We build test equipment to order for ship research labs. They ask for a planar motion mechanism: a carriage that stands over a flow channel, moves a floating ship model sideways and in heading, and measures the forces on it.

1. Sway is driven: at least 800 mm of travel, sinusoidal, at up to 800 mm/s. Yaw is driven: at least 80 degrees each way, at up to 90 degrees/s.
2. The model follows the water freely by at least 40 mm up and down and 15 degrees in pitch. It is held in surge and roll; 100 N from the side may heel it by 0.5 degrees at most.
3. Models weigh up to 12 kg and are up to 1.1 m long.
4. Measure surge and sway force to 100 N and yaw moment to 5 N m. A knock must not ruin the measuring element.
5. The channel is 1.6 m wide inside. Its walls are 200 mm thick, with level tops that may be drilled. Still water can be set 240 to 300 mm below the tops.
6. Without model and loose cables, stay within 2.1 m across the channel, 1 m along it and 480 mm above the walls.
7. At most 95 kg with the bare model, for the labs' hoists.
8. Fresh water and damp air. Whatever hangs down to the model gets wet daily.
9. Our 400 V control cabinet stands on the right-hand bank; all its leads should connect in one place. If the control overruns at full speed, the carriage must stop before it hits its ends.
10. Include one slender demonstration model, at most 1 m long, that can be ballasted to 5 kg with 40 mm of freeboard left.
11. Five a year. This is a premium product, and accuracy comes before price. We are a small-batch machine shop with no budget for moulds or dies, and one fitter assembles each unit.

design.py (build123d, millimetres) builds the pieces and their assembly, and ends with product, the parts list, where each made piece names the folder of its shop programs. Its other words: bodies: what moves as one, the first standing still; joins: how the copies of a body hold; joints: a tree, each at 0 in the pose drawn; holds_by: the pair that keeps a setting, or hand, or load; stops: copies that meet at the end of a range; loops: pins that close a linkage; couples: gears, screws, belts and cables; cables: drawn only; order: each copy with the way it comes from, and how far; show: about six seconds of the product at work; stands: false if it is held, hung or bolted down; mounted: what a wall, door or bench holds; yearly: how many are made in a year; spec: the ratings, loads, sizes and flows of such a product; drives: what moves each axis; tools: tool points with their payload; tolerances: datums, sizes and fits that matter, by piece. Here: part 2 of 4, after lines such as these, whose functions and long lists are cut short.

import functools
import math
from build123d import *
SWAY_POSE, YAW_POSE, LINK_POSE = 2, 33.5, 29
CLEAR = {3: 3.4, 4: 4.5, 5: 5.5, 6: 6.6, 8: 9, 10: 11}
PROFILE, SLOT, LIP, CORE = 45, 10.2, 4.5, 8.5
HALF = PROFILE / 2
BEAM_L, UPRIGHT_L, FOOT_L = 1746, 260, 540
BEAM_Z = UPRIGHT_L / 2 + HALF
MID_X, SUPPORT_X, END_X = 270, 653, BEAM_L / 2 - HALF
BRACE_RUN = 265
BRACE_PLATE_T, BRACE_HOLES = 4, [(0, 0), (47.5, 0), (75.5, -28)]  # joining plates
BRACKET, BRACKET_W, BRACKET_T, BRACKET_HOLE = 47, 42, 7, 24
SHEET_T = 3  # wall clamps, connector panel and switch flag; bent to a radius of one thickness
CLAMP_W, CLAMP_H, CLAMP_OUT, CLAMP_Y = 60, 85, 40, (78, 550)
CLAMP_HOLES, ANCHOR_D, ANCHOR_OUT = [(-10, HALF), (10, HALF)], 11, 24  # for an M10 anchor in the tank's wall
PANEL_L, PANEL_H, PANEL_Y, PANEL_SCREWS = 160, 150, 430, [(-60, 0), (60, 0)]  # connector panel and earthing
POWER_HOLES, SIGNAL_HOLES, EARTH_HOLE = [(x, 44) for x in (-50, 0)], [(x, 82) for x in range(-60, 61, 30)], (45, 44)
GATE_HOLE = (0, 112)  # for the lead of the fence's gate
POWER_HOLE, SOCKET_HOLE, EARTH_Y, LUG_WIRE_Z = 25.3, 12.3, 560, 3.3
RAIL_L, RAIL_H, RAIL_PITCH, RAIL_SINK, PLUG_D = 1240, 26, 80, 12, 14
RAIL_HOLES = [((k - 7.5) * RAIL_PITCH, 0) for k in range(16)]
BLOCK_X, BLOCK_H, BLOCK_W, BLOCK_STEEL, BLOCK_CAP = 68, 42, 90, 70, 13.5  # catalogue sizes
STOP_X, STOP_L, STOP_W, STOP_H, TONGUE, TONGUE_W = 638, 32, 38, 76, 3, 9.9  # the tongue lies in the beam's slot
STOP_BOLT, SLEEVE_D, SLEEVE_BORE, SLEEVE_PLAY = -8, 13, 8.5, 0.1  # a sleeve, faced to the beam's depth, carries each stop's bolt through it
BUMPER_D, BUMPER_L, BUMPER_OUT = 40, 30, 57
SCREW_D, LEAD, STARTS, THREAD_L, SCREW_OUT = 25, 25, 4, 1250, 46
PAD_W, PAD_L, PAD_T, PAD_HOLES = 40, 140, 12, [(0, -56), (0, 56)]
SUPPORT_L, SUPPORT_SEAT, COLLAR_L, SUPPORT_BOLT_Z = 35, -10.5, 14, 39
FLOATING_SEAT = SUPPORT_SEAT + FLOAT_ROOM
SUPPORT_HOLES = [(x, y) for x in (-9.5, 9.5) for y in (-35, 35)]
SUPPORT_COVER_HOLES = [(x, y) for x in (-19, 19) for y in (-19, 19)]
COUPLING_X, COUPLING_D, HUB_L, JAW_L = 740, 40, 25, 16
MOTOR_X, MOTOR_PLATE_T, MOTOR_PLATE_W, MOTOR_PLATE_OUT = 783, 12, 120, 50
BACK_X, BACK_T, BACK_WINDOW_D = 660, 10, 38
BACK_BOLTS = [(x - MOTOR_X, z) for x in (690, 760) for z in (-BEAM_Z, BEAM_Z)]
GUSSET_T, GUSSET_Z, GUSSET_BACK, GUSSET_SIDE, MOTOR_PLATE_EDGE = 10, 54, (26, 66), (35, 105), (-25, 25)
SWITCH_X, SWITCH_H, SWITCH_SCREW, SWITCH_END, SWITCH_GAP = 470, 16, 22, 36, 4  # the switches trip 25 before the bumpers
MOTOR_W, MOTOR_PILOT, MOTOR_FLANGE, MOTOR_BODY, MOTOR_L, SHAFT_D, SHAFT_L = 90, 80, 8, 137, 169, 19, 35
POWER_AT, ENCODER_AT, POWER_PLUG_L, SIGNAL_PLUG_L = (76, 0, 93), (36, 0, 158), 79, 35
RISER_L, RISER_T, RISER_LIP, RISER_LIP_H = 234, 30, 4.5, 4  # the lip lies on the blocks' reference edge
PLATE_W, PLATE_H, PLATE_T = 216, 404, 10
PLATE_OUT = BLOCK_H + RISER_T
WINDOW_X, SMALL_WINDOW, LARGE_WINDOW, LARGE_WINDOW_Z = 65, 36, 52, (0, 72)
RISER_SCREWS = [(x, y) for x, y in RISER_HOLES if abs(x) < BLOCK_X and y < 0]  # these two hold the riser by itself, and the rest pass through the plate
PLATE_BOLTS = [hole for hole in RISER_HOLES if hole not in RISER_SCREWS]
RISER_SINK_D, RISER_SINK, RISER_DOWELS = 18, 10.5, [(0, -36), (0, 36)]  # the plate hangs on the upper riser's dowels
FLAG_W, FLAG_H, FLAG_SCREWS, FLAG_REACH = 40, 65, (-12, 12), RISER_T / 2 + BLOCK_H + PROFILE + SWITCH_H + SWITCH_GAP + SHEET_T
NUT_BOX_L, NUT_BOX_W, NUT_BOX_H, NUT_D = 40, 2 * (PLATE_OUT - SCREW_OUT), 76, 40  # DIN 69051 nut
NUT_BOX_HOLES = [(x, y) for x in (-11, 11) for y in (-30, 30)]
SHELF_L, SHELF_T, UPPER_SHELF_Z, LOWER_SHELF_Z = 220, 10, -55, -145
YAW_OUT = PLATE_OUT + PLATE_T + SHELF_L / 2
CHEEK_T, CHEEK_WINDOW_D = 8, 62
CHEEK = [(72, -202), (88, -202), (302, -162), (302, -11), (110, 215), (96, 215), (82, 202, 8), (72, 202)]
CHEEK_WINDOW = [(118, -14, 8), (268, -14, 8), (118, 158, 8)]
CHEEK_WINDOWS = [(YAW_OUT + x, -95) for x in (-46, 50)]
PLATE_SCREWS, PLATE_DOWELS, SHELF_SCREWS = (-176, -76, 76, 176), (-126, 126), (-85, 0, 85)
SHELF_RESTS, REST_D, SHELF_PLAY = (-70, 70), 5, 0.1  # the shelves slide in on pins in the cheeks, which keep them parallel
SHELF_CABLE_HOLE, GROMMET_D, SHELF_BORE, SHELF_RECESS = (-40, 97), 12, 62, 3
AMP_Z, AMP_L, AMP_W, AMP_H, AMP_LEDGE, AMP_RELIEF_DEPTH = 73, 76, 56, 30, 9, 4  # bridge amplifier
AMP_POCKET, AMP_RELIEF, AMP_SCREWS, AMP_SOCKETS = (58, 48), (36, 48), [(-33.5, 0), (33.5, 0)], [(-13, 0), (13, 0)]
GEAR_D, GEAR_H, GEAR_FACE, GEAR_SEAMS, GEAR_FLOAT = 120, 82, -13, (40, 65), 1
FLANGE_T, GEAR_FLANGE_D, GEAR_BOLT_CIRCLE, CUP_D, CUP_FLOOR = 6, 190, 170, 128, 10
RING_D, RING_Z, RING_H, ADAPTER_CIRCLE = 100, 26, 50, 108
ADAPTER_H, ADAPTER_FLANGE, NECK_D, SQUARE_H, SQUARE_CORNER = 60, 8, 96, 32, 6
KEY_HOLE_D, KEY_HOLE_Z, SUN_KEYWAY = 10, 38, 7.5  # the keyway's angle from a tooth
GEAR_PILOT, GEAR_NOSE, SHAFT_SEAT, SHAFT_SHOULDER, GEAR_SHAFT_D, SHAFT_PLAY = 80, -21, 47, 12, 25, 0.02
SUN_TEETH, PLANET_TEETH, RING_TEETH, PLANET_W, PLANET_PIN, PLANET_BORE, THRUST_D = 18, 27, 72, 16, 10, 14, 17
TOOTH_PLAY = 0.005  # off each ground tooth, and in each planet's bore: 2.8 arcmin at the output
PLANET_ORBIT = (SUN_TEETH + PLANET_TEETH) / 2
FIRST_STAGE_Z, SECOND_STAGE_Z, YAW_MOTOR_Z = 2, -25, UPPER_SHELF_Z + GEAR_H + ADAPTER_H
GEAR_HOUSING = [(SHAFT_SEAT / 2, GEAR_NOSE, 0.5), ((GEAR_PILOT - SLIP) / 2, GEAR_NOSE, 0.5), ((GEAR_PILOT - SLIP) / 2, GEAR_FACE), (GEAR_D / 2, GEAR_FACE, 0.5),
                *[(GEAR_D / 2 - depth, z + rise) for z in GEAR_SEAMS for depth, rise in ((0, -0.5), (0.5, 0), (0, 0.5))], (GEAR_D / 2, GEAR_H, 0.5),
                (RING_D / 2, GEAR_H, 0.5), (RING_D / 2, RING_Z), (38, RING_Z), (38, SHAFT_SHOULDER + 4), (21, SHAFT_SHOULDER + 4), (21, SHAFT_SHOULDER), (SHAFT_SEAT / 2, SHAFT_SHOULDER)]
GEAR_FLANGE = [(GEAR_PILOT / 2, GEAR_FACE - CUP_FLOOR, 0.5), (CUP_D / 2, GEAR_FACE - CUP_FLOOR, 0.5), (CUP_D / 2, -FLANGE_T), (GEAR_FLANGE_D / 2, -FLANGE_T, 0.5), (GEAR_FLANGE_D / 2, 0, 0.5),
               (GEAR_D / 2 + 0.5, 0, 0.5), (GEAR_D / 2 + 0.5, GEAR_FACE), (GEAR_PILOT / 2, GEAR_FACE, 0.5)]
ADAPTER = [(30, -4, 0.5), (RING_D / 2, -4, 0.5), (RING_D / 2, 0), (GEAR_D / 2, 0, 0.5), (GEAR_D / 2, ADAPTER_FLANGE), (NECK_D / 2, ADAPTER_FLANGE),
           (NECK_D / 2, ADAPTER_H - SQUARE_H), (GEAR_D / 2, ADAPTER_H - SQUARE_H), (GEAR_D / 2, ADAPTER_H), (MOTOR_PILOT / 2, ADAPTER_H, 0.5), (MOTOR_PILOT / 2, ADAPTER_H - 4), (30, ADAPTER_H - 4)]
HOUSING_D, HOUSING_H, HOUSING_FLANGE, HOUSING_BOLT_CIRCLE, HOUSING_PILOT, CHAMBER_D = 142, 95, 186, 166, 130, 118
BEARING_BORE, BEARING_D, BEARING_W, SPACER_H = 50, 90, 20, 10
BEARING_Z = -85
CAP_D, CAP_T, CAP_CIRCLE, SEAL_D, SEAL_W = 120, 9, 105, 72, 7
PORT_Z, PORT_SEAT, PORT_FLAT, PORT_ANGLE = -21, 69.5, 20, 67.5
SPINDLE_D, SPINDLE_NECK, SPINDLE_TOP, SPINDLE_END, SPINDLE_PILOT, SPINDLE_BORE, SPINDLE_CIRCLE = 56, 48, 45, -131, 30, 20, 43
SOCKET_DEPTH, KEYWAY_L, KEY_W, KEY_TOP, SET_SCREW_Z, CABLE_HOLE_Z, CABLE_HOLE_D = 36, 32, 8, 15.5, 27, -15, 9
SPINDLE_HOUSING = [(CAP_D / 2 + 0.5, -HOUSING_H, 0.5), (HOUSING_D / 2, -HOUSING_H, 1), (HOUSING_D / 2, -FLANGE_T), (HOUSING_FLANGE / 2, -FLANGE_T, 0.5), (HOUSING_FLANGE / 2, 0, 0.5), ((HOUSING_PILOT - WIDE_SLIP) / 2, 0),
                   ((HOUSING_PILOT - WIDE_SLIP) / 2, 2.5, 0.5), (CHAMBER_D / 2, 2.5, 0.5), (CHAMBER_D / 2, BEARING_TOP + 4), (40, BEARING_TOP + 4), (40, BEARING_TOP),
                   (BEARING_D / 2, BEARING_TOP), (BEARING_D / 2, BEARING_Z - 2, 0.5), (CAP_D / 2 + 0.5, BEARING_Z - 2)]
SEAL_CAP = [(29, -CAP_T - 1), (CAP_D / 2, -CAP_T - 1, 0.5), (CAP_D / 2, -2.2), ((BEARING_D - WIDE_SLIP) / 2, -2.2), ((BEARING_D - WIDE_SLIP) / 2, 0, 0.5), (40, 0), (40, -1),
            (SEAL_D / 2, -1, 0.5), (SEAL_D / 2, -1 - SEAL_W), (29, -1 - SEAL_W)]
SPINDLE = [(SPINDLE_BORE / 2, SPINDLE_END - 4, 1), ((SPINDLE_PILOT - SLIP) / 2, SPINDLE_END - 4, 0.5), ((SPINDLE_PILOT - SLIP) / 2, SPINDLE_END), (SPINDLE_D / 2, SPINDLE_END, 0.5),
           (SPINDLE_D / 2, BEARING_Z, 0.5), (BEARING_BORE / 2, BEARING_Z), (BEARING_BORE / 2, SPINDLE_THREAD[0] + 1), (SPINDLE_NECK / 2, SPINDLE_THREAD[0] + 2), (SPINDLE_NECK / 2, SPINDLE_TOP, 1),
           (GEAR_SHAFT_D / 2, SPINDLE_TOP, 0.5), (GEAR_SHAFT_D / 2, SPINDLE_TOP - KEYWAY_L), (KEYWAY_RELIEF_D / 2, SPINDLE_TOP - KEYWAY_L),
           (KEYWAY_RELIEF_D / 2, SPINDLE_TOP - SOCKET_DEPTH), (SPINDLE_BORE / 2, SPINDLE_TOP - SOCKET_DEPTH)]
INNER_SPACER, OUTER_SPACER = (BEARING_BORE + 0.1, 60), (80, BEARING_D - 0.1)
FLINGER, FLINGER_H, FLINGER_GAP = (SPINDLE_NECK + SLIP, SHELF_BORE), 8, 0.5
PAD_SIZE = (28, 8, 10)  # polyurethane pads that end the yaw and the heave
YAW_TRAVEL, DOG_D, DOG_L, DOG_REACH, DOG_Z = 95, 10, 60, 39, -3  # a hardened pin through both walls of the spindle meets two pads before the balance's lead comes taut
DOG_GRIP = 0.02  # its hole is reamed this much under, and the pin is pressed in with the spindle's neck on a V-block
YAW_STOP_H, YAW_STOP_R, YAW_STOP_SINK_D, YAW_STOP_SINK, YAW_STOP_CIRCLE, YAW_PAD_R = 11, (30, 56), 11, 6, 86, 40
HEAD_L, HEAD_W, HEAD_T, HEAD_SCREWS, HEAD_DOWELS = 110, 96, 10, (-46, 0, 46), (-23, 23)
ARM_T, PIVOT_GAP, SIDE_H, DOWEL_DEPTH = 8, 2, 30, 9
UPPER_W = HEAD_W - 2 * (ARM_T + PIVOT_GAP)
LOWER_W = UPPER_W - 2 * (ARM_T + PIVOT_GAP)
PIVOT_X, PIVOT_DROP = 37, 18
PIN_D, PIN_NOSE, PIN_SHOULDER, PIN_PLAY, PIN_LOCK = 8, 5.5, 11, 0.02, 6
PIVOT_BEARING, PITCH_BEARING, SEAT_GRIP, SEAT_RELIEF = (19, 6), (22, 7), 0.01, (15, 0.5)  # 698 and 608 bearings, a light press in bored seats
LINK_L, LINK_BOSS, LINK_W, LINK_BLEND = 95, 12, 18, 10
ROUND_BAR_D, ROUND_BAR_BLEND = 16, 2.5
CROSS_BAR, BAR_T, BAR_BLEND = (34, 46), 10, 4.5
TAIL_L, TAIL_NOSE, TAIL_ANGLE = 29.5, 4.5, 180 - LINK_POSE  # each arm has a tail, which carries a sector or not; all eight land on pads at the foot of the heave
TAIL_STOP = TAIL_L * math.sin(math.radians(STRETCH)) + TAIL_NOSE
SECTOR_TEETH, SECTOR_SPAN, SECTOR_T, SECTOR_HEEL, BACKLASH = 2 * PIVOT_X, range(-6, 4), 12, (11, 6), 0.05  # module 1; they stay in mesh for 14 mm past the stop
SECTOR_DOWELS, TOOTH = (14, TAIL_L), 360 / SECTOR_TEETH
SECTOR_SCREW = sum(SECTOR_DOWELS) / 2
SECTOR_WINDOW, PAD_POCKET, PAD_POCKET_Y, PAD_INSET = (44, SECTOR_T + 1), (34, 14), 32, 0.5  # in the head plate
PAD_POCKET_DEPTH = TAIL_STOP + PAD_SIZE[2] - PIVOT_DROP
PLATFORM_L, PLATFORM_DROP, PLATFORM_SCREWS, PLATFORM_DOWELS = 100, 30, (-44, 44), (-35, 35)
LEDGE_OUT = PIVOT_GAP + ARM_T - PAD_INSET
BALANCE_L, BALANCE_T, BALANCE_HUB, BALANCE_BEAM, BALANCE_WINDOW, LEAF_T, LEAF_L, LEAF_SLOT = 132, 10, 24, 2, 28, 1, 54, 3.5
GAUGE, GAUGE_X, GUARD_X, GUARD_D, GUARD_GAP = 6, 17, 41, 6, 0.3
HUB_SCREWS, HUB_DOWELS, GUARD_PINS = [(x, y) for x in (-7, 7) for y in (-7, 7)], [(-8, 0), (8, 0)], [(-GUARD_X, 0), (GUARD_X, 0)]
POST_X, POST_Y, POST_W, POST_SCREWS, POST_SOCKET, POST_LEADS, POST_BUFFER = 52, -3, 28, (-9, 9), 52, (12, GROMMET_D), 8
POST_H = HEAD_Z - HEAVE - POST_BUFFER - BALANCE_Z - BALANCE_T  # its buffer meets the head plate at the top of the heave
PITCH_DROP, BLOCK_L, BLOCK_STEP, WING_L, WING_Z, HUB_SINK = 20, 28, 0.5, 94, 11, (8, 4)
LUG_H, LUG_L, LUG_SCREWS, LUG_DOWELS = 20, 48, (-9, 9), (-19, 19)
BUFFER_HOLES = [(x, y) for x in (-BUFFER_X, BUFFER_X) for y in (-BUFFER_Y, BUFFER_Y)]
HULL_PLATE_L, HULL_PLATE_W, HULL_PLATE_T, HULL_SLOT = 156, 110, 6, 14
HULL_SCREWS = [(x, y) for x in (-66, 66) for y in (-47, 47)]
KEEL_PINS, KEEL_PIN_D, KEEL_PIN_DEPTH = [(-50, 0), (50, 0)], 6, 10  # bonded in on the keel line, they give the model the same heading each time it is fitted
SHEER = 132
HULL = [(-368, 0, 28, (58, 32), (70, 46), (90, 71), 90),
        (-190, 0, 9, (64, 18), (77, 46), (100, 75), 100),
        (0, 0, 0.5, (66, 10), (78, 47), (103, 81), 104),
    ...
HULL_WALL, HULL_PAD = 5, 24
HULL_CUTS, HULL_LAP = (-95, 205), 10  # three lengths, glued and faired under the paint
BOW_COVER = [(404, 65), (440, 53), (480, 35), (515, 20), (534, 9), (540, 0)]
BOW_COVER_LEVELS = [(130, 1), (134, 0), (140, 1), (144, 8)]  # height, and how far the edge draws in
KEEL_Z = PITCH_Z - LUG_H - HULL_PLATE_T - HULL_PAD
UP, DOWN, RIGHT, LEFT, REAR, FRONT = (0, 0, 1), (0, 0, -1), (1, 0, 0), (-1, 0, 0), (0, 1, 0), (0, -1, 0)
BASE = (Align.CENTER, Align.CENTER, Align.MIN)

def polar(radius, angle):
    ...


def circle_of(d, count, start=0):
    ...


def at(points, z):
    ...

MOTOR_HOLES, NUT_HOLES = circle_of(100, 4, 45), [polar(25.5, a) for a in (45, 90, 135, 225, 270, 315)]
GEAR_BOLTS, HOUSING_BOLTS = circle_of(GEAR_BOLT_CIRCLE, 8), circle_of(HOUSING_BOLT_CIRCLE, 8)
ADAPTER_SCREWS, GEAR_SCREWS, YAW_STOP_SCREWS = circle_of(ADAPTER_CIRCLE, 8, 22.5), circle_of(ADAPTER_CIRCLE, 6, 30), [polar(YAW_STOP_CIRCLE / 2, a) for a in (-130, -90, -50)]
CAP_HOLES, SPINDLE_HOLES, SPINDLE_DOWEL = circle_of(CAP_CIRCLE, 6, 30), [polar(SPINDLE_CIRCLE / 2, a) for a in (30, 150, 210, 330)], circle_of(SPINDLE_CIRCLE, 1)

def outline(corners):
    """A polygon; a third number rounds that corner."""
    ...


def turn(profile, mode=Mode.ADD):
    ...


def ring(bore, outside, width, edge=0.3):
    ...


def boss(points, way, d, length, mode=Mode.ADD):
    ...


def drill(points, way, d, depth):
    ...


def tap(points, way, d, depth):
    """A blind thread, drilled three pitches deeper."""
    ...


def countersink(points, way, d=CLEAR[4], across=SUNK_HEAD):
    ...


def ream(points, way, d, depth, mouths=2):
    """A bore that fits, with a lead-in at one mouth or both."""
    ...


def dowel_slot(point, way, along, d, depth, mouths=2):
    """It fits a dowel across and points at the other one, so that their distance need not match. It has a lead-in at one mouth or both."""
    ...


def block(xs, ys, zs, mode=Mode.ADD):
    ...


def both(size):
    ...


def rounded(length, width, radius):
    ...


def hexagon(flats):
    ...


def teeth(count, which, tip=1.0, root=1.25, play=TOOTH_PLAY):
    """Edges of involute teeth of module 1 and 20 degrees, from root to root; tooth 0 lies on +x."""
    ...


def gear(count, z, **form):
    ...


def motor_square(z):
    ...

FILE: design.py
def make_carriage_plate():
    upper_dowel, lower_dowel = [(x, BEAM_Z - y, 0) for x, y in RISER_DOWELS]
    with BuildPart() as part:
        Box(PLATE_W, PLATE_H, PLATE_T, align=BASE)
        drill([(x, up * (BEAM_Z - y), 0) for x, y in PLATE_BOLTS for up in (-1, 1)], UP, CLEAR[10], PLATE_T)
        ream([upper_dowel], UP, 6, PLATE_T, mouths=1)
        dowel_slot(lower_dowel, UP, REAR, 6, PLATE_T, mouths=1)
        drill(at(NUT_BOX_HOLES, 0), UP, CLEAR[6], PLATE_T)
        drill([(x, y + AMP_Z, 0) for x, y in AMP_SCREWS], UP, 4, PLATE_T)
        drill([(x, y + AMP_Z, 0) for x, y in AMP_SOCKETS], UP, 12, PLATE_T)
        for side in (-1, 1):
            drill([(side * WINDOW_X, z, 0) for z in (-BEAM_Z, BEAM_Z)], UP, SMALL_WINDOW, PLATE_T)
            drill([(side * WINDOW_X, z, 0) for z in LARGE_WINDOW_Z], UP, LARGE_WINDOW, PLATE_T)
            tap([(side * PLATE_W / 2, z, PLATE_T / 2) for z in PLATE_SCREWS], (-side, 0, 0), 5, 10)
            drill([(side * PLATE_W / 2, z, PLATE_T / 2) for z in PLATE_DOWELS], (-side, 0, 0), 5, 9)
    return part.part


CHEEK_SCREWS = [(PLATE_OUT + PLATE_T / 2, z) for z in PLATE_SCREWS] + [(YAW_OUT - y, z + SHELF_T / 2) for y in SHELF_SCREWS for z in (UPPER_SHELF_Z, LOWER_SHELF_Z)]
CHEEK_DOWELS = [(PLATE_OUT + PLATE_T / 2, z) for z in PLATE_DOWELS]
CHEEK_RESTS = [(YAW_OUT - y, z - REST_D / 2) for y in SHELF_RESTS for z in (UPPER_SHELF_Z, LOWER_SHELF_Z)]


def make_cheek():
    lower_dowel, upper_dowel = at(CHEEK_DOWELS, 0)
    with BuildPart() as part:
        extrude(outline(CHEEK), CHEEK_T)
        extrude(outline(CHEEK_WINDOW), CHEEK_T, mode=Mode.SUBTRACT)
        drill(at(CHEEK_WINDOWS, 0), UP, CHEEK_WINDOW_D, CHEEK_T)
        drill(at(CHEEK_SCREWS, 0), UP, CLEAR[5], CHEEK_T)
        drill(at(CHEEK_RESTS, 0), UP, REST_D, CHEEK_T)
        ream([lower_dowel], UP, 5, CHEEK_T)
        dowel_slot(upper_dowel, UP, REAR, 5, CHEEK_T)
    return part.part


def shelf(bore, bolts):
    width = PLATE_W - SHELF_PLAY
    with BuildPart() as part:
        Box(width, SHELF_L, SHELF_T, align=BASE)
        chamfer(part.edges().filter_by(Axis.Z).group_by(Axis.Y)[-1], 1)
        ream([(0, 0, 0)], UP, bore, SHELF_T, mouths=1)
        drill(at(bolts, 0), UP, CLEAR[6], SHELF_T)
        drill(at([SHELF_CABLE_HOLE], 0), UP, GROMMET_D, SHELF_T)
        for side in (-1, 1):
            tap([(side * width / 2, y, SHELF_T / 2) for y in SHELF_SCREWS], (-side, 0, 0), 5, 10)
    return part.part


def make_upper_shelf():
    return shelf(GEAR_D + 2 * GEAR_FLOAT, GEAR_BOLTS)


def make_lower_shelf():
    with BuildPart() as part:
        add(shelf(SHELF_BORE, HOUSING_BOLTS))
        ream([(0, 0, 0)], UP, HOUSING_PILOT, SHELF_RECESS, mouths=1)
        ream([(0, 0, SHELF_RECESS)], UP, SHELF_BORE, SEAL_W, mouths=1)
        drill(at(YAW_STOP_SCREWS, 0), UP, 6, SHELF_T)
    return part.part


# ---------------------------------------------------------------- yaw axis
def make_motor_adapter():
    with BuildPart() as part:
        turn(ADAPTER)
        extrude(Pos(0, 0, ADAPTER_H) * rounded(2 * GEAR_D, 2 * GEAR_D, 1) - motor_square(ADAPTER_H), -SQUARE_H, mode=Mode.SUBTRACT)
        tap(at(MOTOR_HOLES, ADAPTER_H), DOWN, 6, 14)
        boss(at(ADAPTER_SCREWS, ADAPTER_FLANGE), UP, 7, 4)
        with Locations(*at(ADAPTER_SCREWS, ADAPTER_FLANGE + 4)):
            add(extrude(hexagon(3), -2.2, mode=Mode.PRIVATE), mode=Mode.SUBTRACT)
        drill([(-MOTOR_W / 2, 0, KEY_HOLE_Z)], RIGHT, KEY_HOLE_D, MOTOR_W / 2)  # the key reaches the sun gear's set screw
    return part.part


def make_gear_housing():
    with BuildPart() as part:
        turn(GEAR_HOUSING)
        tap(at(GEAR_SCREWS, GEAR_FACE), UP, 5, 12)
    return part.part


def make_gear_flange():
    with BuildPart() as part:
        turn(GEAR_FLANGE)
        drill(at(GEAR_BOLTS, 0), DOWN, CLEAR[6], FLANGE_T)
        drill(at(GEAR_SCREWS, GEAR_FACE), DOWN, CLEAR[5], CUP_FLOOR)
    return part.part


def make_ring_gear():
    with BuildPart() as part:
        turn([(0, 0), (RING_D / 2, 0, 0.5), (RING_D / 2, RING_H, 0.5), (0, RING_H)])
        extrude(gear(RING_TEETH, 0, tip=1.25, root=0.75, play=-TOOTH_PLAY), RING_H, dir=UP, mode=Mode.SUBTRACT)
    return part.part


def make_planet():
    with BuildPart() as part:
        extrude(gear(PLANET_TEETH, 0), PLANET_W, dir=UP)
        drill([(0, 0, 0)], UP, PLANET_BORE + TOOTH_PLAY, PLANET_W)
    return part.part


def make_needle_bearing():
    # rollers, thrust washer and circlip as one sleeve
    with BuildPart() as part:
        turn([(PLANET_PIN / 2, -0.1), (PLANET_BORE / 2, -0.1), (PLANET_BORE / 2, PLANET_W + 0.1), (THRUST_D / 2, PLANET_W + 0.1), (THRUST_D / 2, PLANET_W + 1), (PLANET_PIN / 2, PLANET_W + 1)])
    return part.part


def planet_pins(z):
    """Three pins with a thrust collar, for planets that stand on z."""
    pins = circle_of(2 * PLANET_ORBIT, 3)
    boss(at(pins, z - 1), UP, THRUST_D, 0.9)
    boss(at(pins, z - 1), UP, PLANET_PIN, PLANET_W + 2)


def make_sun_gear():
    """Its origin lies in the motor's flange."""
    foot = FIRST_STAGE_Z - YAW_MOTOR_Z
    with BuildPart() as part:
        extrude(Rot(0, 0, -SUN_KEYWAY) * gear(SUN_TEETH, foot), PLANET_W + 2, dir=UP)
        turn([(0, foot + PLANET_W + 2), (10, foot + PLANET_W + 2), (10, -42), (20, -42, 1), (20, -7, 1), (SHAFT_D / 2, -7, 0.5), (SHAFT_D / 2, -SHAFT_L - 1), (0, -SHAFT_L - 1)])
        block((0, 12.2), both(6), (-SHAFT_L - 1, -7), Mode.SUBTRACT)
        drill([(0, 0, KEY_HOLE_Z - ADAPTER_H)], RIGHT, 5, 20)
    return part.part


def make_first_carrier():
    with BuildPart() as part:
        boss([(0, 0, FIRST_STAGE_Z - 1)], DOWN, 62, 8)
        planet_pins(FIRST_STAGE_Z)
        extrude(gear(SUN_TEETH, SECOND_STAGE_Z), FIRST_STAGE_Z - SECOND_STAGE_Z - 9, dir=UP)
        turn([(0, SECOND_STAGE_Z), (0, SECOND_STAGE_Z - 9), (4, SECOND_STAGE_Z - 9, 0.5), (4, SECOND_STAGE_Z - 0.9), (6, SECOND_STAGE_Z - 0.9), (6, SECOND_STAGE_Z)])
    return part.part


def make_output_carrier():
    top, shoulder, end = SECOND_STAGE_Z - 1, UPPER_SHELF_Z + SHAFT_SHOULDER, LOWER_SHELF_Z + SPINDLE_TOP - SOCKET_DEPTH + 2
    shaft, stub = GEAR_SHAFT_D / 2, (GEAR_SHAFT_D - SHAFT_PLAY) / 2
    with BuildPart() as part:
        turn([(4.03, top), (32, top), (32, top - 10), (15.5, top - 10), (15.5, shoulder), (shaft, shoulder), (shaft, shoulder - 24), (11.95, shoulder - 24), (11.95, shoulder - 25.3),
              (stub, shoulder - 25.3), (stub, end, 0.5), (0, end), (0, top - 9), (4.03, top - 9)])
        planet_pins(SECOND_STAGE_Z)
        block((shaft - 4, shaft + 1), both(KEY_W), (end + 6, end + 31), Mode.SUBTRACT)
    return part.part


def make_spindle_housing():
    """The socket of the balance's lead lies on +x."""
    with BuildPart() as part:
        turn(SPINDLE_HOUSING)
        drill(at(circle_of(HOUSING_BOLT_CIRCLE, 8, -PORT_ANGLE), 0), DOWN, CLEAR[6], FLANGE_T)
        tap(at(CAP_HOLES, BEARING_Z - 2), UP, 4, 11)
        drill([(PORT_SEAT, 0, PORT_Z)], RIGHT, PORT_FLAT, 5)
        drill([(PORT_SEAT, 0, PORT_Z)], LEFT, 12, 15)
    return part.part


def make_seal_cap():
    with BuildPart() as part:
        turn(SEAL_CAP)
        drill(at(CAP_HOLES, 0), DOWN, CLEAR[4], CAP_T + 1)
        countersink(at(CAP_HOLES, -CAP_T - 1), UP)
    return part.part


def make_lip_seal(shaft, outside):
    # lip and rubber coat are drawn as fitted, without their squeeze
    lip, rim = shaft / 2, outside / 2
    with BuildPart() as part:
        turn([(lip + 1.5, 0), (rim, 0, 0.4), (rim, SEAL_W, 0.4), (rim - 2, SEAL_W), (rim - 2, 2), (lip + 3, 2), (lip + 3, 6), (lip + 1, 6), (lip, 5), (lip, 4.5)])
    return part.part


def make_spacer(bore, outside, length):
    with BuildPart() as part:
        turn(ring(bore, outside, length))
    return part.part


def make_inner_spacer():
    return make_spacer(*INNER_SPACER, SPACER_H)


def make_outer_spacer():
    return make_spacer(*OUTER_SPACER, SPACER_H)


def make_flinger():
    with BuildPart() as part:
        turn(ring(*FLINGER, FLINGER_H))
        drill([(0, 0, FLINGER_H / 2)], LEFT, 4, FLINGER[1])
    return part.part


def yaw_stop_face(side):
    """Where the middle of a pad's back lies: x points outward, and y toward the pad's face on the right side."""
    return Rot(0, 0, 90 - side * YAW_TRAVEL) * Pos(YAW_PAD_R, -side * (DOG_D / 2 + PAD_SIZE[2]))


def make_yaw_stop():
    """An arc round the front of the spindle, with a pad on either end."""
    ends = [(yaw_stop_face(side) * Pos(x, 0)).position for side in (-1, 1) for x in both(2 * PAD_SIZE[0])]
    with BuildPart() as part:
        with BuildSketch():
            Circle(YAW_STOP_R[1])
            Circle(YAW_STOP_R[0], mode=Mode.SUBTRACT)
            add(outline([tuple(p)[:2] for p in (ends[0], ends[1], Vector(0, -4 * YAW_STOP_R[1]), ends[3], ends[2])]), mode=Mode.INTERSECT)
        extrude(amount=YAW_STOP_H)
        drill(at(YAW_STOP_SCREWS, 0), UP, CLEAR[6], YAW_STOP_H)
        drill(at(YAW_STOP_SCREWS, 0), UP, YAW_STOP_SINK_D, YAW_STOP_SINK)
    return part.part


def make_spindle():
    with BuildPart() as part:
        turn(SPINDLE)
        block((0, KEY_TOP + 0.3), both(KEY_W), (SPINDLE_TOP - KEYWAY_L, SPINDLE_TOP), Mode.SUBTRACT)
        drill([(0, 0, SET_SCREW_Z)], RIGHT, 6, SPINDLE_D)
        drill([(0, 0, CABLE_HOLE_Z)], RIGHT, CABLE_HOLE_D, SPINDLE_D)
        drill([(SPINDLE_D / 2, 0, DOG_Z)], LEFT, DOG_D - DOG_GRIP, SPINDLE_D)
        tap(at(SPINDLE_HOLES, SPINDLE_END), UP, 6, 12)
        drill(at(SPINDLE_DOWEL, SPINDLE_END), UP, 5, 9)
    return part.part


# ---------------------------------------------------------------- heave linkage, balance and pitch pivot
def on_sides(xs, width):
    """Holes along the middle of two cheeks that stand that far apart outside."""
    return [(x, y) for x in xs for y in both(width - ARM_T)]


def bearing_seats(xs, width, size):
    """A blind seat in each side, with a relief behind the inner ring."""
    for side in (-1, 1):
        mouths = [(x, 0, side * width / 2) for x in xs]
        ream(mouths, (0, 0, -side), size[0] - SEAT_GRIP, size[1], mouths=1)
        drill(mouths, (0, 0, -side), SEAT_RELIEF[0], size[1] + SEAT_RELIEF[1])


def pin_bores(xs, lock):
    """Bores for stub pins in a cheek, each with a set screw's thread that leaves toward lock."""
    ream([(x, 0, 0) for x in xs], UP, PIN_SHOULDER, ARM_T)
    drill([(x, 0, ARM_T / 2) for x in xs], lock, 4, LINK_BOSS)


def seat_edge(y, way, screws, dowels):
    """The edge by which a cheek is screwed and dowelled on."""
    first, second = [(x, y, ARM_T / 2) for x in dowels]
    tap([(x, y, ARM_T / 2) for x in screws], way, 4, 11.5)
    ream([first], way, 4, DOWEL_DEPTH, mouths=1)
    dowel_slot(second, way, RIGHT, 4, DOWEL_DEPTH, mouths=1)


def make_head_plate():
    with BuildPart() as part:
        Box(HEAD_L, HEAD_W, HEAD_T, align=BASE)
        extrude(Pos(0, ARM_T + SECTOR_T / 2 - UPPER_W / 2) * rounded(*SECTOR_WINDOW, 3.5), HEAD_T, mode=Mode.SUBTRACT)
        for side in (-1, 1):
            extrude(Pos(0, side * PAD_POCKET_Y) * rounded(*PAD_POCKET, 3.5), PAD_POCKET_DEPTH, mode=Mode.SUBTRACT)
        ream([(0, 0, 0)], UP, SPINDLE_PILOT, HEAD_T)
        drill(at(SPINDLE_HOLES, 0), UP, CLEAR[6], HEAD_T)
        drill(at(SPINDLE_DOWEL, 0), UP, 5, HEAD_T)
        drill(at(on_sides(HEAD_SCREWS, HEAD_W), 0), UP, CLEAR[4], HEAD_T)
        ream(at(on_sides(HEAD_DOWELS, HEAD_W), 0), UP, 4, HEAD_T, mouths=1)
    return part.part


def make_head_cheek():
    """Its pivots lie on the x axis."""
    foot = PIVOT_DROP - SIDE_H
    with BuildPart() as part:
        extrude(outline([(-HEAD_L / 2, foot, 5), (HEAD_L / 2, foot, 5), (HEAD_L / 2, PIVOT_DROP), (-HEAD_L / 2, PIVOT_DROP)]), ARM_T)
        pin_bores(both(2 * PIVOT_X), FRONT)
        seat_edge(PIVOT_DROP, FRONT, HEAD_SCREWS, HEAD_DOWELS)
    return part.part


@functools.cache
def link_side():
    flank = math.degrees(math.acos((LINK_BOSS - TAIL_NOSE) / TAIL_L))
    nose = Vector(polar(TAIL_L, TAIL_ANGLE))
    tangents = [(Vector(polar(LINK_BOSS, a)), nose + Vector(polar(TAIL_NOSE, a))) for a in (TAIL_ANGLE - flank, TAIL_ANGLE + flank)]
    with BuildSketch() as sketch:
        with Locations((LINK_L / 2, 0)):
            Rectangle(LINK_L, LINK_W)
        with Locations((0, 0), (LINK_L, 0)):
            Circle(LINK_BOSS)
        fillet([v for v in sketch.vertices() if abs(abs(v.Y) - LINK_W / 2) < 0.01], LINK_BLEND)
        add(outline([tuple(p)[:2] for p in (*tangents[0], *tangents[1][::-1])]))
        with Locations(nose):
            Circle(TAIL_NOSE)
    return sketch.face()


def link(width, round_bars):
    """Two arms with a round bar and bearing seats at those pivots. The pivots lie along z, the geared one at the origin."""
    half, r, blend = width / 2 - ARM_T, ROUND_BAR_D / 2, ROUND_BAR_BLEND
    bar = outline([(0, -half - 1), (r + blend + 0.5, -half - 1), (r + blend + 0.5, -half), (r, -half, blend), (r, half, blend), (r + blend + 0.5, half), (r + blend + 0.5, half + 1), (0, half + 1)])
    with BuildPart() as part:
        for z in (-width / 2, half):
            extrude(Pos(0, 0, z) * link_side(), ARM_T, dir=UP)
        for x in round_bars:
            revolve(Pos(x, 0) * (Plane.XZ * bar), Axis((x, 0, 0), UP))
        bearing_seats(round_bars, width, PIVOT_BEARING)
        for side in (-1, 1):
            on_tail = lambda radii: at([polar(radius, TAIL_ANGLE) for radius in radii], side * width / 2)
            ream(on_tail(SECTOR_DOWELS), (0, 0, -side), 4, ARM_T, mouths=1)
            drill(on_tail([SECTOR_SCREW]), (0, 0, -side), CLEAR[4], ARM_T)
            countersink(on_tail([SECTOR_SCREW]), (0, 0, -side))
    return part.part


def make_upper_link():
    """It ends in a fork round the lower link."""
    half, (near, far) = UPPER_W / 2 - ARM_T, CROSS_BAR
    side = [(far + 5, -half - 1), (far + 5, -half), (far, -half, BAR_BLEND), (far, half, BAR_BLEND), (far + 5, half), (far + 5, half + 1)]
    with BuildPart() as part:
        add(link(UPPER_W, [0]))
        extrude(Plane.XZ * outline(side + [(near + far - x, *rest) for x, *rest in side[::-1]]), BAR_T / 2, both=True)
        ream([(LINK_L, 0, UPPER_W / 2)], DOWN, PIN_SHOULDER, UPPER_W)
        drill([(LINK_L, 0, z) for z in both(UPPER_W - ARM_T)], RIGHT, 4, LINK_BOSS + 1)
    return part.part


def make_lower_link():
    return link(LOWER_W, [0, LINK_L])


def sector_holes(shift):
    """Dowels and screw. They lie on the tail's line, which the teeth lead by shift."""
    return [polar(radius, -shift) for radius in SECTOR_DOWELS], [polar(SECTOR_SCREW, -shift)]


def sector_blank(shift):
    ends = (SECTOR_SPAN[0] - 0.5) * TOOTH, (SECTOR_SPAN[-1] + 0.5) * TOOTH
    rim = [polar(PIVOT_X + 1, a) for a in (ends[0], sum(ends) / 2, ends[1])]
    heel = [Vector(SECTOR_HEEL[0], side * SECTOR_HEEL[1]).rotate(Axis.Z, -shift) for side in (1, -1)]
    with BuildSketch() as sketch:
        with BuildLine():
            ThreePointArc(*rim)
            Polyline(rim[2], polar(PIVOT_X - 3, ends[1]), *heel, polar(PIVOT_X - 3, ends[0]), rim[0])
        make_face()
    return sketch.face()


def sector(shift):
    """Its origin lies on the pivot."""
    edges = teeth(SECTOR_TEETH, range(SECTOR_SPAN[0] - 1, SECTOR_SPAN[-1] + 2), tip=1.2, play=BACKLASH)
    first, last = edges[0] @ 0, edges[-1] @ 1
    beyond = [last, last * 1.5, first * 1.5, first]
    dowels, screw = sector_holes(shift)
    with BuildPart() as part:
        extrude(sector_blank(shift), SECTOR_T, dir=UP)
        extrude(Face(Wire(edges + [Edge.make_line(a, b) for a, b in zip(beyond, beyond[1:])])), SECTOR_T, dir=UP, mode=Mode.SUBTRACT)
        ream(at(dowels, 0), UP, 4, SECTOR_T)
        drill(at(screw, 0), UP, 4, SECTOR_T)
    return part.part


def make_steel_sector():
    return sector(0)


def make_bronze_sector():
    return sector(TOOTH / 2)


def pin_profile():
    nose, body, end = (PIN_D - PIN_PLAY / 2) / 2, (PIN_SHOULDER - PIN_PLAY) / 2, -ARM_T - PIVOT_GAP
    return [(0, end), (body, end, 0.3), (body, 0, 0.3), (nose, 0), (nose, PIN_NOSE, 0.5), (0, PIN_NOSE)]


def make_pivot_pin():
    """Its shoulder lies at z = 0; it is pushed in and drawn out by the thread in its end."""
    with BuildPart() as part:
        turn(pin_profile())
        tap([(0, 0, -ARM_T - PIVOT_GAP)], UP, 4, 6)
    return part.part


def make_platform_cheek():
    """The ledge on its inner side carries a pad, and stays 1 clear of the balance."""
    half = PLATFORM_L / 2
    with BuildPart() as part:
        extrude(outline([(-half, -PLATFORM_DROP), (half, -PLATFORM_DROP), (half, LINK_BOSS, 12), (-half, LINK_BOSS, 12)]), ARM_T)
        block(both(PAD_SIZE[0]), (1 - PLATFORM_DROP, -TAIL_STOP - PAD_SIZE[2]), (ARM_T, ARM_T + LEDGE_OUT))
        pin_bores(both(2 * PIVOT_X), REAR)
        seat_edge(-PLATFORM_DROP, REAR, PLATFORM_SCREWS, PLATFORM_DOWELS)
    return part.part


BALANCE_SCREWS = on_sides(PLATFORM_SCREWS, UPPER_W) + [(POST_X, POST_Y + y) for y in POST_SCREWS]
BALANCE_DOWELS = on_sides(PLATFORM_DOWELS, UPPER_W)

def make_balance():
    """A hub on four gauged beams, each of which ends in a leaf that yields along the beam."""
    beam, hub, far = BALANCE_BEAM / 2, BALANCE_HUB / 2, BALANCE_WINDOW
    window = outline([(beam, hub, 2), (hub, hub), (hub, beam, 2), (far, beam, 2), (far, far, 2), (beam, far, 2)])
    with BuildPart() as part:
        extrude(rounded(BALANCE_L, UPPER_W, 6), BALANCE_T)
        with BuildSketch():
            with PolarLocations(0, 4):
                add(window)
            with PolarLocations(far + LEAF_T + LEAF_SLOT / 2, 4):
                SlotOverall(LEAF_L, LEAF_SLOT, rotation=90)
        extrude(amount=BALANCE_T, mode=Mode.SUBTRACT)
        drill(at(BALANCE_SCREWS, 0), UP, CLEAR[4], BALANCE_T)
        drill(at(HUB_SCREWS + BUFFER_HOLES, 0), UP, 4, BALANCE_T)
        ream(at(HUB_DOWELS + BALANCE_DOWELS, 0), UP, 4, BALANCE_T)
        ream(at(GUARD_PINS, 0), UP, GUARD_D + 2 * GUARD_GAP, BALANCE_T)
    return part.part


def make_strain_gauge():
    with BuildPart() as part:
        Box(GAUGE, GAUGE, 0.4, align=BASE)
    return part.part


def make_cable_post():
    with BuildPart() as part:
        extrude(outline([(-POST_W / 2, 0), (POST_W / 2, 0), (POST_W / 2, POST_H, 3), (-POST_W / 2, POST_H, 3)]), ARM_T)
        for y, d in (POST_LEADS, (POST_SOCKET, SOCKET_HOLE)):
            drill([(0, y, 0)], UP, d, ARM_T)
        tap([(x, 0, ARM_T / 2) for x in POST_SCREWS], REAR, 4, 11.5)
        tap([(0, POST_H, ARM_T / 2)], FRONT, 3, 7.5)
    return part.part


def make_pitch_block():
    """Only its pad touches the balance; the wings carry the pins that guard it."""
    top, foot = PITCH_DROP - BLOCK_STEP, -BLOCK_L / 2
    on_pad = lambda points, y: [(x, y, z) for x, z in points]
    arm = [(BLOCK_L / 2, UPPER_W / 2), (BLOCK_L / 2, BALANCE_HUB / 2, 6.5), (WING_L / 2, BALANCE_HUB / 2, 3)]
    side = arm + [(x, -z, *radius) for x, z, *radius in arm[::-1]]
    with BuildPart() as part:
        extrude(Plane.XZ.offset(-top) * outline(side + [(-x, -z, *radius) for x, z, *radius in side]), top - foot, dir=FRONT)
        for end in (-1, 1):
            block(sorted((end * BLOCK_L / 2, end * WING_L)), (foot, WING_Z), both(UPPER_W), Mode.SUBTRACT)
        block(both(BALANCE_HUB), (top, PITCH_DROP), both(BALANCE_HUB))
        bearing_seats([0], UPPER_W, PITCH_BEARING)
        drill(on_pad(HUB_SCREWS, foot), REAR, CLEAR[4], PITCH_DROP - foot)
        drill(on_pad(HUB_SCREWS, foot), REAR, *HUB_SINK)
        ream(on_pad(HUB_DOWELS, PITCH_DROP), FRONT, 4, DOWEL_DEPTH, mouths=1)
        ream(on_pad(GUARD_PINS, top), FRONT, GUARD_D, top - WING_Z, mouths=1)
    return part.part


def make_pitch_lug():
    with BuildPart() as part:
        extrude(outline([(-LUG_L / 2, -LUG_H), (LUG_L / 2, -LUG_H), (LUG_L / 2, -4, 6), (8, LINK_BOSS, 8), (-8, LINK_BOSS, 8), (-LUG_L / 2, -4, 6)]), ARM_T)
        pin_bores([0], REAR)
        seat_edge(-LUG_H, REAR, LUG_SCREWS, LUG_DOWELS)
    return part.part


def make_hull_plate():
    with BuildPart() as part:
        with BuildSketch():
            RectangleRounded(HULL_PLATE_L, HULL_PLATE_W, 8)
            with Locations(*HULL_SCREWS):
                SlotOverall(HULL_SLOT, CLEAR[6], mode=Mode.SUBTRACT)
            with Locations(*KEEL_PINS):
                SlotOverall(HULL_SLOT, KEEL_PIN_D + 0.1, mode=Mode.SUBTRACT)
        extrude(amount=HULL_PLATE_T)
        drill(at(on_sides(LUG_SCREWS, HEAD_W), 0), UP, CLEAR[4], HULL_PLATE_T)
        countersink(at(on_sides(LUG_SCREWS, HEAD_W), 0), UP)
        ream(at(on_sides(LUG_DOWELS, HEAD_W), 0), UP, 4, HULL_PLATE_T, mouths=1)
    return part.part


# ---------------------------------------------------------------- hull
@functools.cache
def hull_body(wall=0.0):
    """The hull through its raked stations, or the room that a wall of that thickness leaves in it."""
    sections = []
    for k, (x, rake, keel, *side) in enumerate(HULL):
        stem = k == len(HULL) - 1
        x += wall * ((k == 0) - 3 * stem)
        thick = wall * math.hypot(1, rake / 2) * (0.1 if stem else 1)
        (y0, z0), (y1, z1), (y2, z2), y3 = side
        half = [(y0 - 0.7 * thick, z0 + 0.9 * wall), (y1 - thick, z1 + 0.4 * wall), (y2 - thick, z2 + 0.3 * wall), (y3 - thick, SHEER + 3 * bool(wall))]
        corners = [(0, keel + wall), *half, *[(-y, z) for y, z in half[::-1]]]
        sections.append([Vector(x + rake * z, y, z) for y, z in corners])
    stations = [(x + rake * SHEER) / 1000 for x, rake, *_ in HULL]
    lines = [Edge.make_spline(list(points), parameters=stations) for points in zip(*sections)]
    strakes = [Face.make_surface_from_curves(a, b) for a, b in zip(lines, lines[1:] + lines[:1])]
    return Solid(Shell(strakes + [Face(Wire.make_polygon(sections[k])) for k in (0, -1)]))


def hull_section(aft, fore):
    """The shell between two cuts; the middle section has the inner half of each lap."""
    slab = lambda a, b: Solid.make_box(b - a, 300, 200, Plane((a, -150, -10)))
    middle = (aft, fore) == HULL_CUTS
    with BuildPart() as part:
        add(hull_body() & slab(aft, fore))
        for cut, way in zip(HULL_CUTS, (-1, 1)):
            lap = slab(*sorted((cut, cut + way * (HULL_LAP + 0.2 * (not middle)))))
            if middle:
                add(hull_body(HULL_WALL / 2 + 0.1) & lap & hull_body())
            elif cut in (aft, fore):
                add(hull_body(HULL_WALL / 2 - 0.1) & lap, mode=Mode.SUBTRACT)
        room = hull_body(HULL_WALL)
        if middle:
            room -= extrude(Pos(0, 0, HULL_PAD) * rounded(HULL_PLATE_L + 4, HULL_PLATE_W + 4, 8), -HULL_PAD, mode=Mode.PRIVATE)
        add(room, mode=Mode.SUBTRACT)
    return part.part


def make_stern():
    x, *_, y = HULL[0]
    with BuildPart() as part:
        add(hull_section(x - 10, HULL_CUTS[0]))
        block((x + 1, x + 16), both(2 * y - 4), (SHEER - 16, SHEER - 12))
    return part.part


def make_midship():
    with BuildPart() as part:
        add(hull_section(*HULL_CUTS))
        drill(at(HULL_SCREWS, HULL_PAD), DOWN, 7, 9)
        drill(at(KEEL_PINS, HULL_PAD), DOWN, KEEL_PIN_D + 0.3, KEEL_PIN_DEPTH)
    return part.part


def make_bow():
    return hull_section(HULL_CUTS[1], 600)


def make_bow_cover():
    """A cap over the foredeck, with a skirt round the sheer."""
    (aft, breadth), (tip, _) = BOW_COVER[0], BOW_COVER[-1]
    with BuildPart() as part:
        for z, shrink in BOW_COVER_LEVELS:
            side = [(x - shrink * (x - aft) / (tip - aft), y * (1 - shrink / breadth)) for x, y in BOW_COVER]
            with BuildSketch(Plane.XY.offset(z)):
                with BuildLine():
                    edge = Spline(*side, *[(x, -y) for x, y in side[-2::-1]])
                    Line(edge @ 1, edge @ 0)
                make_face()
        loft()
        add(hull_body(), mode=Mode.SUBTRACT)
    return part.part


# ---------------------------------------------------------------- where each copy stands
# Screws and studs that have no lock nut are fitted with medium thread locker, but for the four that hold the hull
PLACES, BODIES, JOINS = {}, {"frame": []}, []


def place(piece, body, places):
    """Books copies of a piece on a body, and gives their names."""
    places = [places] if isinstance(places, Location) else places
    names = [f"{piece}-{len(PLACES.get(piece, [])) + k + 1}" for k in range(len(places))]
    PLACES.setdefault(piece, []).extend(places)
    BODIES.setdefault(body, []).extend(names)
    return names


def facing(point, way, x=None):
    return Location(Plane(point, x_dir=x, z_dir=way))


def spots(base, points, way=UP):
    return [base * facing(point, way) for point in points]


def join(kind, names, others):
    JOINS.extend([name, others[k * len(others) // len(names)], kind] for k, name in enumerate(names))


def in_slots(seats, screw, grip):
    """A slot nut under each seat, and a screw through a piece of that thickness."""
    return place("Slot nut", "frame", seats), place(screw, "frame", [seat * Pos(0, 0, grip) for seat in seats])


def bearing(kind, outer_body, inner_body, where):
    return place(f"{kind} outer ring", outer_body, where) + place(f"{kind} inner ring", inner_body, where)


SIDES = (-1, 1)
FRAME = Pos(0, 0, -KEEL_Z)
FACE = Location(Plane.XZ)  # x to the right, y up, z toward the viewer
CARRIAGE = FRAME * Pos(SWAY_POSE, 0, 0)
YAW = CARRIAGE * Pos(0, -YAW_OUT, 0)
HEADING = -90 - YAW_POSE
HEAD = YAW * Rot(0, 0, HEADING)
WALL_Z = -BEAM_Z - HALF

# Frame
lower_beam, upper_beam = (place(name, "frame", FRAME * Pos(0, HALF, side * BEAM_Z)) for name, side in (("Lower beam", -1), ("Upper beam", 1)))
uprights = place("Upright", "frame", [FRAME * Pos(side * x, HALF, 0) for x in (MID_X, SUPPORT_X, END_X) for side in SIDES])
corners = [FRAME * facing((side * (x + way * HALF), HALF, up * UPRIGHT_L / 2), (0, side * way * up, 0), (side * way, 0, 0))
           for x, way in ((MID_X, 1), (SUPPORT_X, -1), (END_X, -1)) for side in SIDES for up in SIDES]
brackets, bracket_covers = place("Corner bracket", "frame", corners), place("Bracket cover", "frame", corners)
beam_nuts, beam_screws = in_slots([c * facing((BRACKET_HOLE, 0, 0), REAR, RIGHT) for c in corners], "Screw M8x20", BRACKET_T)
upright_nuts, upright_screws = in_slots([c * facing((0, BRACKET_HOLE, 0), RIGHT, REAR) for c in corners], "Screw M8x20", BRACKET_T)
foot_places = [FRAME * facing((side * END_X, PROFILE, -BEAM_Z), REAR, RIGHT) for side in SIDES]
feet, foot_bolts = place("Foot", "frame", foot_places), place("Centre bolt M10x25", "frame", [p * facing((0, 0, -LIP), DOWN) for p in foot_places])
end_caps = place("End cap", "frame", [FRAME * facing((side * BEAM_L / 2, HALF, up * BEAM_Z), (side, 0, 0), UP) for up in SIDES for side in SIDES] + [p * Pos(0, 0, FOOT_L) for p in foot_places])
join("press", end_caps, 2 * lower_beam + 2 * upper_beam + feet)
braces = place("Brace", "frame", [FRAME * facing((side * END_X, PROFILE + BRACE_RUN / 2, (BRACE_RUN - UPRIGHT_L) / 2), (0, 1, -1), RIGHT) for side in SIDES])
brace_top = BRACE_RUN - UPRIGHT_L / 2 + PROFILE - HALF - BRACE_HOLES[1][0]
brace_plates, brace_nuts, brace_screws, foot_nuts = [], [], [], []
for side in SIDES:
    x, out = side * BEAM_L / 2, (side, 0, 0)
    top, foot = (HALF, brace_top), (PROFILE + BRACE_RUN + HALF - BRACE_HOLES[1][0], -BEAM_Z)
    brace_plates += place("Brace plate", "frame", [FRAME * facing((x + min(side, 0) * BRACE_PLATE_T, *top), RIGHT, REAR), FRAME * facing((x + max(side, 0) * BRACE_PLATE_T, *foot), LEFT, UP)])
    on_brace = [(top[0] + u, top[1] + v) for u, v in BRACE_HOLES[1:]] + [(foot[0] + v, foot[1] + u) for u, v in BRACE_HOLES[1:]]
    nuts, screws = in_slots([FRAME * facing((x, *p), out, along) for p, along in ((top, UP), (foot, REAR), *((p, (0, 1, -1)) for p in on_brace))], "Screw M8x16", BRACE_PLATE_T)
    upright_nuts, foot_nuts, brace_nuts, brace_screws = upright_nuts + nuts[:1], foot_nuts + nuts[1:2], brace_nuts + [nuts[2:]], brace_screws + screws
clamp_places = [FRAME * facing((side * BEAM_L / 2, y, WALL_Z), (side, 0, 0), (0, side, 0)) for side in SIDES for y in CLAMP_Y]
wall_clamps = place("Wall clamp", "frame", clamp_places)
clamp_nuts, clamp_screws = in_slots([p * Pos(*hole) for p in clamp_places for hole in CLAMP_HOLES], "Screw M8x16", SHEET_T)
PANEL = FRAME * facing((BEAM_L / 2, PANEL_Y, -BEAM_Z), RIGHT, REAR)
panel = place("Connector panel", "frame", PANEL)
panel_nuts, panel_screws = in_slots([PANEL * Pos(*hole) for hole in PANEL_SCREWS], "Screw M8x16", SHEET_T)
switch_places = [FRAME * facing((side * SWITCH_X, PROFILE, -BEAM_Z), REAR, RIGHT) for side in SIDES]
switches = place("Travel switch", "frame", switch_places)
switch_nuts, switch_screws = in_slots([p * Pos(SWITCH_SCREW, 0) for p in switch_places], "Screw M8x16", BRACKET_T)

# Earth: a stud on the panel, and a cone-pointed one with a toothed washer in the foot's slot; the cabinet's earth lead goes on the latter
# Toothed slot nuts carry it on through the bare brace plates and the brackets to every profile and both rails
# The carriage is earthed by the yaw motor's earth core; its joint faces and threads are masked when it is anodised
STUD, TERMINAL = PANEL * facing((*EARTH_HOLE, 0), DOWN, RIGHT), FRAME * facing((END_X, EARTH_Y, HALF - BEAM_Z), UP, FRONT)
lug_places = STUD, TERMINAL * Pos(0, 0, 1.6)
panel_earth = place("Screw M5x16", "frame", PANEL * Pos(*EARTH_HOLE, SHEET_T)), place("Ring lug M5", "frame", STUD), place("Lock nut M5", "frame", STUD * Pos(0, 0, 1))
earth_nut = place("Slot nut", "frame", TERMINAL)
foot_earth = [place(piece, "frame", TERMINAL * Pos(0, 0, z)) for piece, z in (("Set screw M8x35", 20), ("Contact washer", 0), ("Ring lug M8", 1.6), ("Lock nut M8", 2.6))]

# Rails, stops and ball screw
rail_places = [FRAME * FACE * Pos(0, up * BEAM_Z) for up in SIDES]
rails = place("Rail", "frame", rail_places)
rail_seats = [p * Pos(*hole) for p in rail_places for hole in RAIL_HOLES]
rail_nuts, rail_screws = in_slots(rail_seats, "Screw M8x25", RAIL_H - RAIL_SINK)
rail_plugs = place("Rail plug", "frame", [seat * Pos(0, 0, RAIL_H) for seat in rail_seats])
join("press", rail_plugs, rails)
stop_places = [FRAME * facing((side * STOP_X, 0, up * BEAM_Z), FRONT, (side, 0, 0)) for side in SIDES for up in SIDES]
stop_blocks = place("Stop block", "frame", stop_places)
stop_washers = place("Wide washer", "frame", [p * facing((STOP_BOLT, 0, -PROFILE), DOWN) for p in stop_places])
stop_sleeves = place("Stop sleeve", "frame", [p * facing((STOP_BOLT, 0, 0), DOWN) for p in stop_places])
stop_bolts = place("Screw M8x65", "frame", [p * facing((STOP_BOLT, 0, -PROFILE - 4), DOWN) for p in stop_places])
bumper_studs = place("Bumper stud", "frame", [p * facing((50 - STOP_L / 2, 0, BUMPER_OUT), RIGHT) for p in stop_places])
bumpers = place("Bumper", "frame", [p * facing((-STOP_L / 2, 0, BUMPER_OUT), LEFT) for p in stop_places])
pad_places = [FRAME * FACE * Pos(side * SUPPORT_X, 0) for side in SIDES]
pads = place("Support pad", "frame", pad_places)
pad_nuts, pad_screws = in_slots([p * Pos(*hole) * Rot(0, 0, 90) for p in pad_places for hole in PAD_HOLES], "Screw M8x25", PAD_T)
support_screws = place("Screw M8x50", "frame", [p * Pos(*hole, PAD_T + SUPPORT_BOLT_Z) for p in pad_places for hole in SUPPORT_HOLES])
SCREW = FRAME * facing((0, -SCREW_OUT, 0), RIGHT, FRONT)
FLOATING, FIXED = SCREW * Rot(180, 0, 0) * Pos(0, 0, SUPPORT_X), SCREW * Pos(0, 0, SUPPORT_X)
ball_screw = place("Ball screw", "sway rotor", SCREW)
supports, support_covers = place("Support block", "frame", [FLOATING, FIXED]), place("Support cover", "frame", [p * Pos(0, 0, SUPPORT_L / 2) for p in (FLOATING, FIXED)])
support_cover_screws = place("Screw M4x12", "frame", [p * Pos(*hole, SUPPORT_L / 2 + 3.6) for p in (FLOATING, FIXED) for hole in SUPPORT_COVER_HOLES])
collars = place("Collar", "sway rotor", [p * Pos(0, 0, z) for p, z in ((FLOATING, FLOATING_SEAT - COLLAR_L), (FIXED, SUPPORT_SEAT - COLLAR_L), (FIXED, SUPPORT_SEAT + 24))])
floating_bearing = bearing("Floating bearing", "frame", "sway rotor", FLOATING * Pos(0, 0, FLOATING_SEAT))
thrust_bearings = [bearing("Thrust bearing", "frame", "sway rotor", FIXED * Pos(0, 0, SUPPORT_SEAT + z)) for z in (0, 12)]
screw_clip = place("Circlip 20", "sway rotor", FLOATING * Pos(0, 0, FLOATING_SEAT + 12))
screw_lock_nut = place("Lock nut M20", "sway rotor", FIXED * Pos(0, 0, SUPPORT_SEAT + 24 + COLLAR_L))
COUPLING = SCREW * Pos(0, 0, COUPLING_X)
screw_key = place("Key 5x5", "sway rotor", COUPLING * Pos(5.5, 0, -JAW_L / 2 - 22))
coupling = place("Screw hub", "sway rotor", COUPLING) + place("Coupling spider", "sway rotor", COUPLING) + place("Motor hub", "sway rotor", COUPLING * Rot(180, 0, 0))
coupling_screws = place("Set screw M5x8", "sway rotor", spots(COUPLING, [(key_top + 8, 0, side * (JAW_L + HUB_L) / 2) for side, key_top in ((-1, 10.5), (1, 12))], RIGHT))
join("snap", screw_clip, ball_screw)

# Motor bracket
BACK = FRAME * Pos(MOTOR_X, PROFILE + BACK_T, 0) * FACE
back_plate = place("Back plate", "frame", BACK)
back_nuts, back_bolts = in_slots([BACK * facing((x, z, BACK_T), DOWN, RIGHT) for x, z in BACK_BOLTS], "Screw M8x20", BACK_T)
motor_plate = place("Motor plate", "frame", FRAME * facing((MOTOR_X - MOTOR_PLATE_T, -SCREW_OUT, 0), RIGHT, REAR))
gussets = place("Gusset", "frame", [FRAME * Pos(MOTOR_X - MOTOR_PLATE_T, PROFILE, up * GUSSET_Z - GUSSET_T / 2) for up in SIDES])
bracket_screws = place("Screw M5x20", "frame", spots(BACK, [(-MOTOR_PLATE_T - x, up * GUSSET_Z, 0) for x in GUSSET_BACK for up in SIDES] + [(-MOTOR_PLATE_T / 2, z, 0) for z in MOTOR_PLATE_EDGE], DOWN)
                       + spots(FRAME, [(MOTOR_X, PROFILE - y, up * GUSSET_Z) for y in GUSSET_SIDE for up in SIDES], RIGHT))


def power_plug(body, where):
    return place("Power plug", body, where) + place("Plug sleeve", body, where * Pos(0, 0, 26))


def servo(base, body, rotor_body, rotor_place):
    """A motor's parts, its screws, and its plugs with their places."""
    parts = place("Motor case", body, base) + place("Motor rotor", rotor_body, rotor_place) + place("Motor stator", body, base) + place("Motor encoder", body, base)
    parts += place("Motor bearing", body, [base * Pos(0, 0, z) for z in (6, 116)])
    power, signal = base * facing(POWER_AT, DOWN), base * facing(ENCODER_AT, RIGHT, REAR)
    return dict(parts=parts, screws=place("Screw M6x20", body, spots(base, at(MOTOR_HOLES, MOTOR_FLANGE))), power=power_plug(body, power), signal=place("Signal plug", body, signal),
                power_at=power, signal_at=signal)


sway_motor = servo(FRAME * facing((MOTOR_X, -SCREW_OUT, 0), RIGHT, UP), "frame", "sway rotor", SCREW * Pos(0, 0, MOTOR_X))
power_seats = spots(PANEL, at(POWER_HOLES, SHEET_T))
signal_seats = [PANEL * Pos(*hole, SHEET_T) * Rot(0, 0, 90) for hole in SIGNAL_HOLES[2:]] + [PANEL * facing((*hole, 0), DOWN, REAR) for hole in SIGNAL_HOLES[:2]]
socket_seats = signal_seats + [PANEL * Pos(*GATE_HOLE, SHEET_T) * Rot(0, 0, 90)]  # the last one is capped until the gate's lead goes on
sockets = place("Power feed-through", "frame", power_seats) + place("Signal feed-through", "frame", socket_seats)
socket_cap = place("Socket cap", "frame", socket_seats[-1] * Pos(0, 0, 3))
socket_nuts = [name for piece, seats in (("Gland nut M25", power_seats), ("Thin nut M12", socket_seats)) for name in place(piece, "frame", [p * facing((0, 0, -SHEET_T), DOWN) for p in seats])]
panel_plugs = [power_plug("frame", p * Pos(0, 0, 3)) for p in power_seats] + [place("Signal plug", "frame", [p * Pos(0, 0, 3) for p in signal_seats])]

# Carriage
block_places = [CARRIAGE * facing((side * BLOCK_X, 0, up * BEAM_Z), FRONT, (side, 0, 0)) for side in SIDES for up in SIDES]
blocks = place("Guide block", "carriage", block_places)
riser_places = [CARRIAGE * facing((0, -BLOCK_H, up * BEAM_Z), FRONT, (-up, 0, 0)) for up in SIDES]
risers = place("Riser", "carriage", riser_places)
riser_screws = place("Screw M10x35", "carriage", [p * Pos(*hole, RISER_T - RISER_SINK) for p in riser_places for hole in RISER_SCREWS])
riser_dowels = place("Dowel 6x16", "carriage", spots(riser_places[1], at(RISER_DOWELS, RISER_T - 8)))
FLAG = CARRIAGE * facing((0, FLAG_REACH - BLOCK_H - RISER_T / 2, -BEAM_Z - BLOCK_W / 2 - RISER_LIP - SHEET_T), UP, FRONT)
flag, flag_screws = place("Switch flag", "carriage", FLAG), place("Screw M4x12", "carriage", spots(FLAG, [(FLAG_REACH, y, 0) for y in FLAG_SCREWS], DOWN))
PLATE = CARRIAGE * FACE * Pos(0, 0, PLATE_OUT)
carriage_plate = place("Carriage plate", "carriage", PLATE)
block_screws = place("Screw M10x55", "carriage", [p * Pos(*hole, RISER_T + PLATE_T) for p in riser_places for hole in PLATE_BOLTS])
NUT = SCREW * Pos(0, 0, SWAY_POSE + NUT_BOX_L / 2)
ball_nut, nut_housing = place("Ball nut", "carriage", NUT), place("Nut housing", "carriage", SCREW * Pos(0, 0, SWAY_POSE))
nut_screws = place("Screw M6x25", "carriage", spots(NUT, at(NUT_HOLES, 12)))
nut_housing_screws = place("Screw M6x20", "carriage", spots(PLATE, at(NUT_BOX_HOLES, PLATE_T)))
AMP = PLATE * Pos(0, AMP_Z)
amp_box, amp_board = place("Amplifier box", "carriage", AMP * Pos(0, 0, -AMP_H)), place("Amplifier board", "carriage", AMP * Pos(0, 0, AMP_LEDGE - AMP_H))
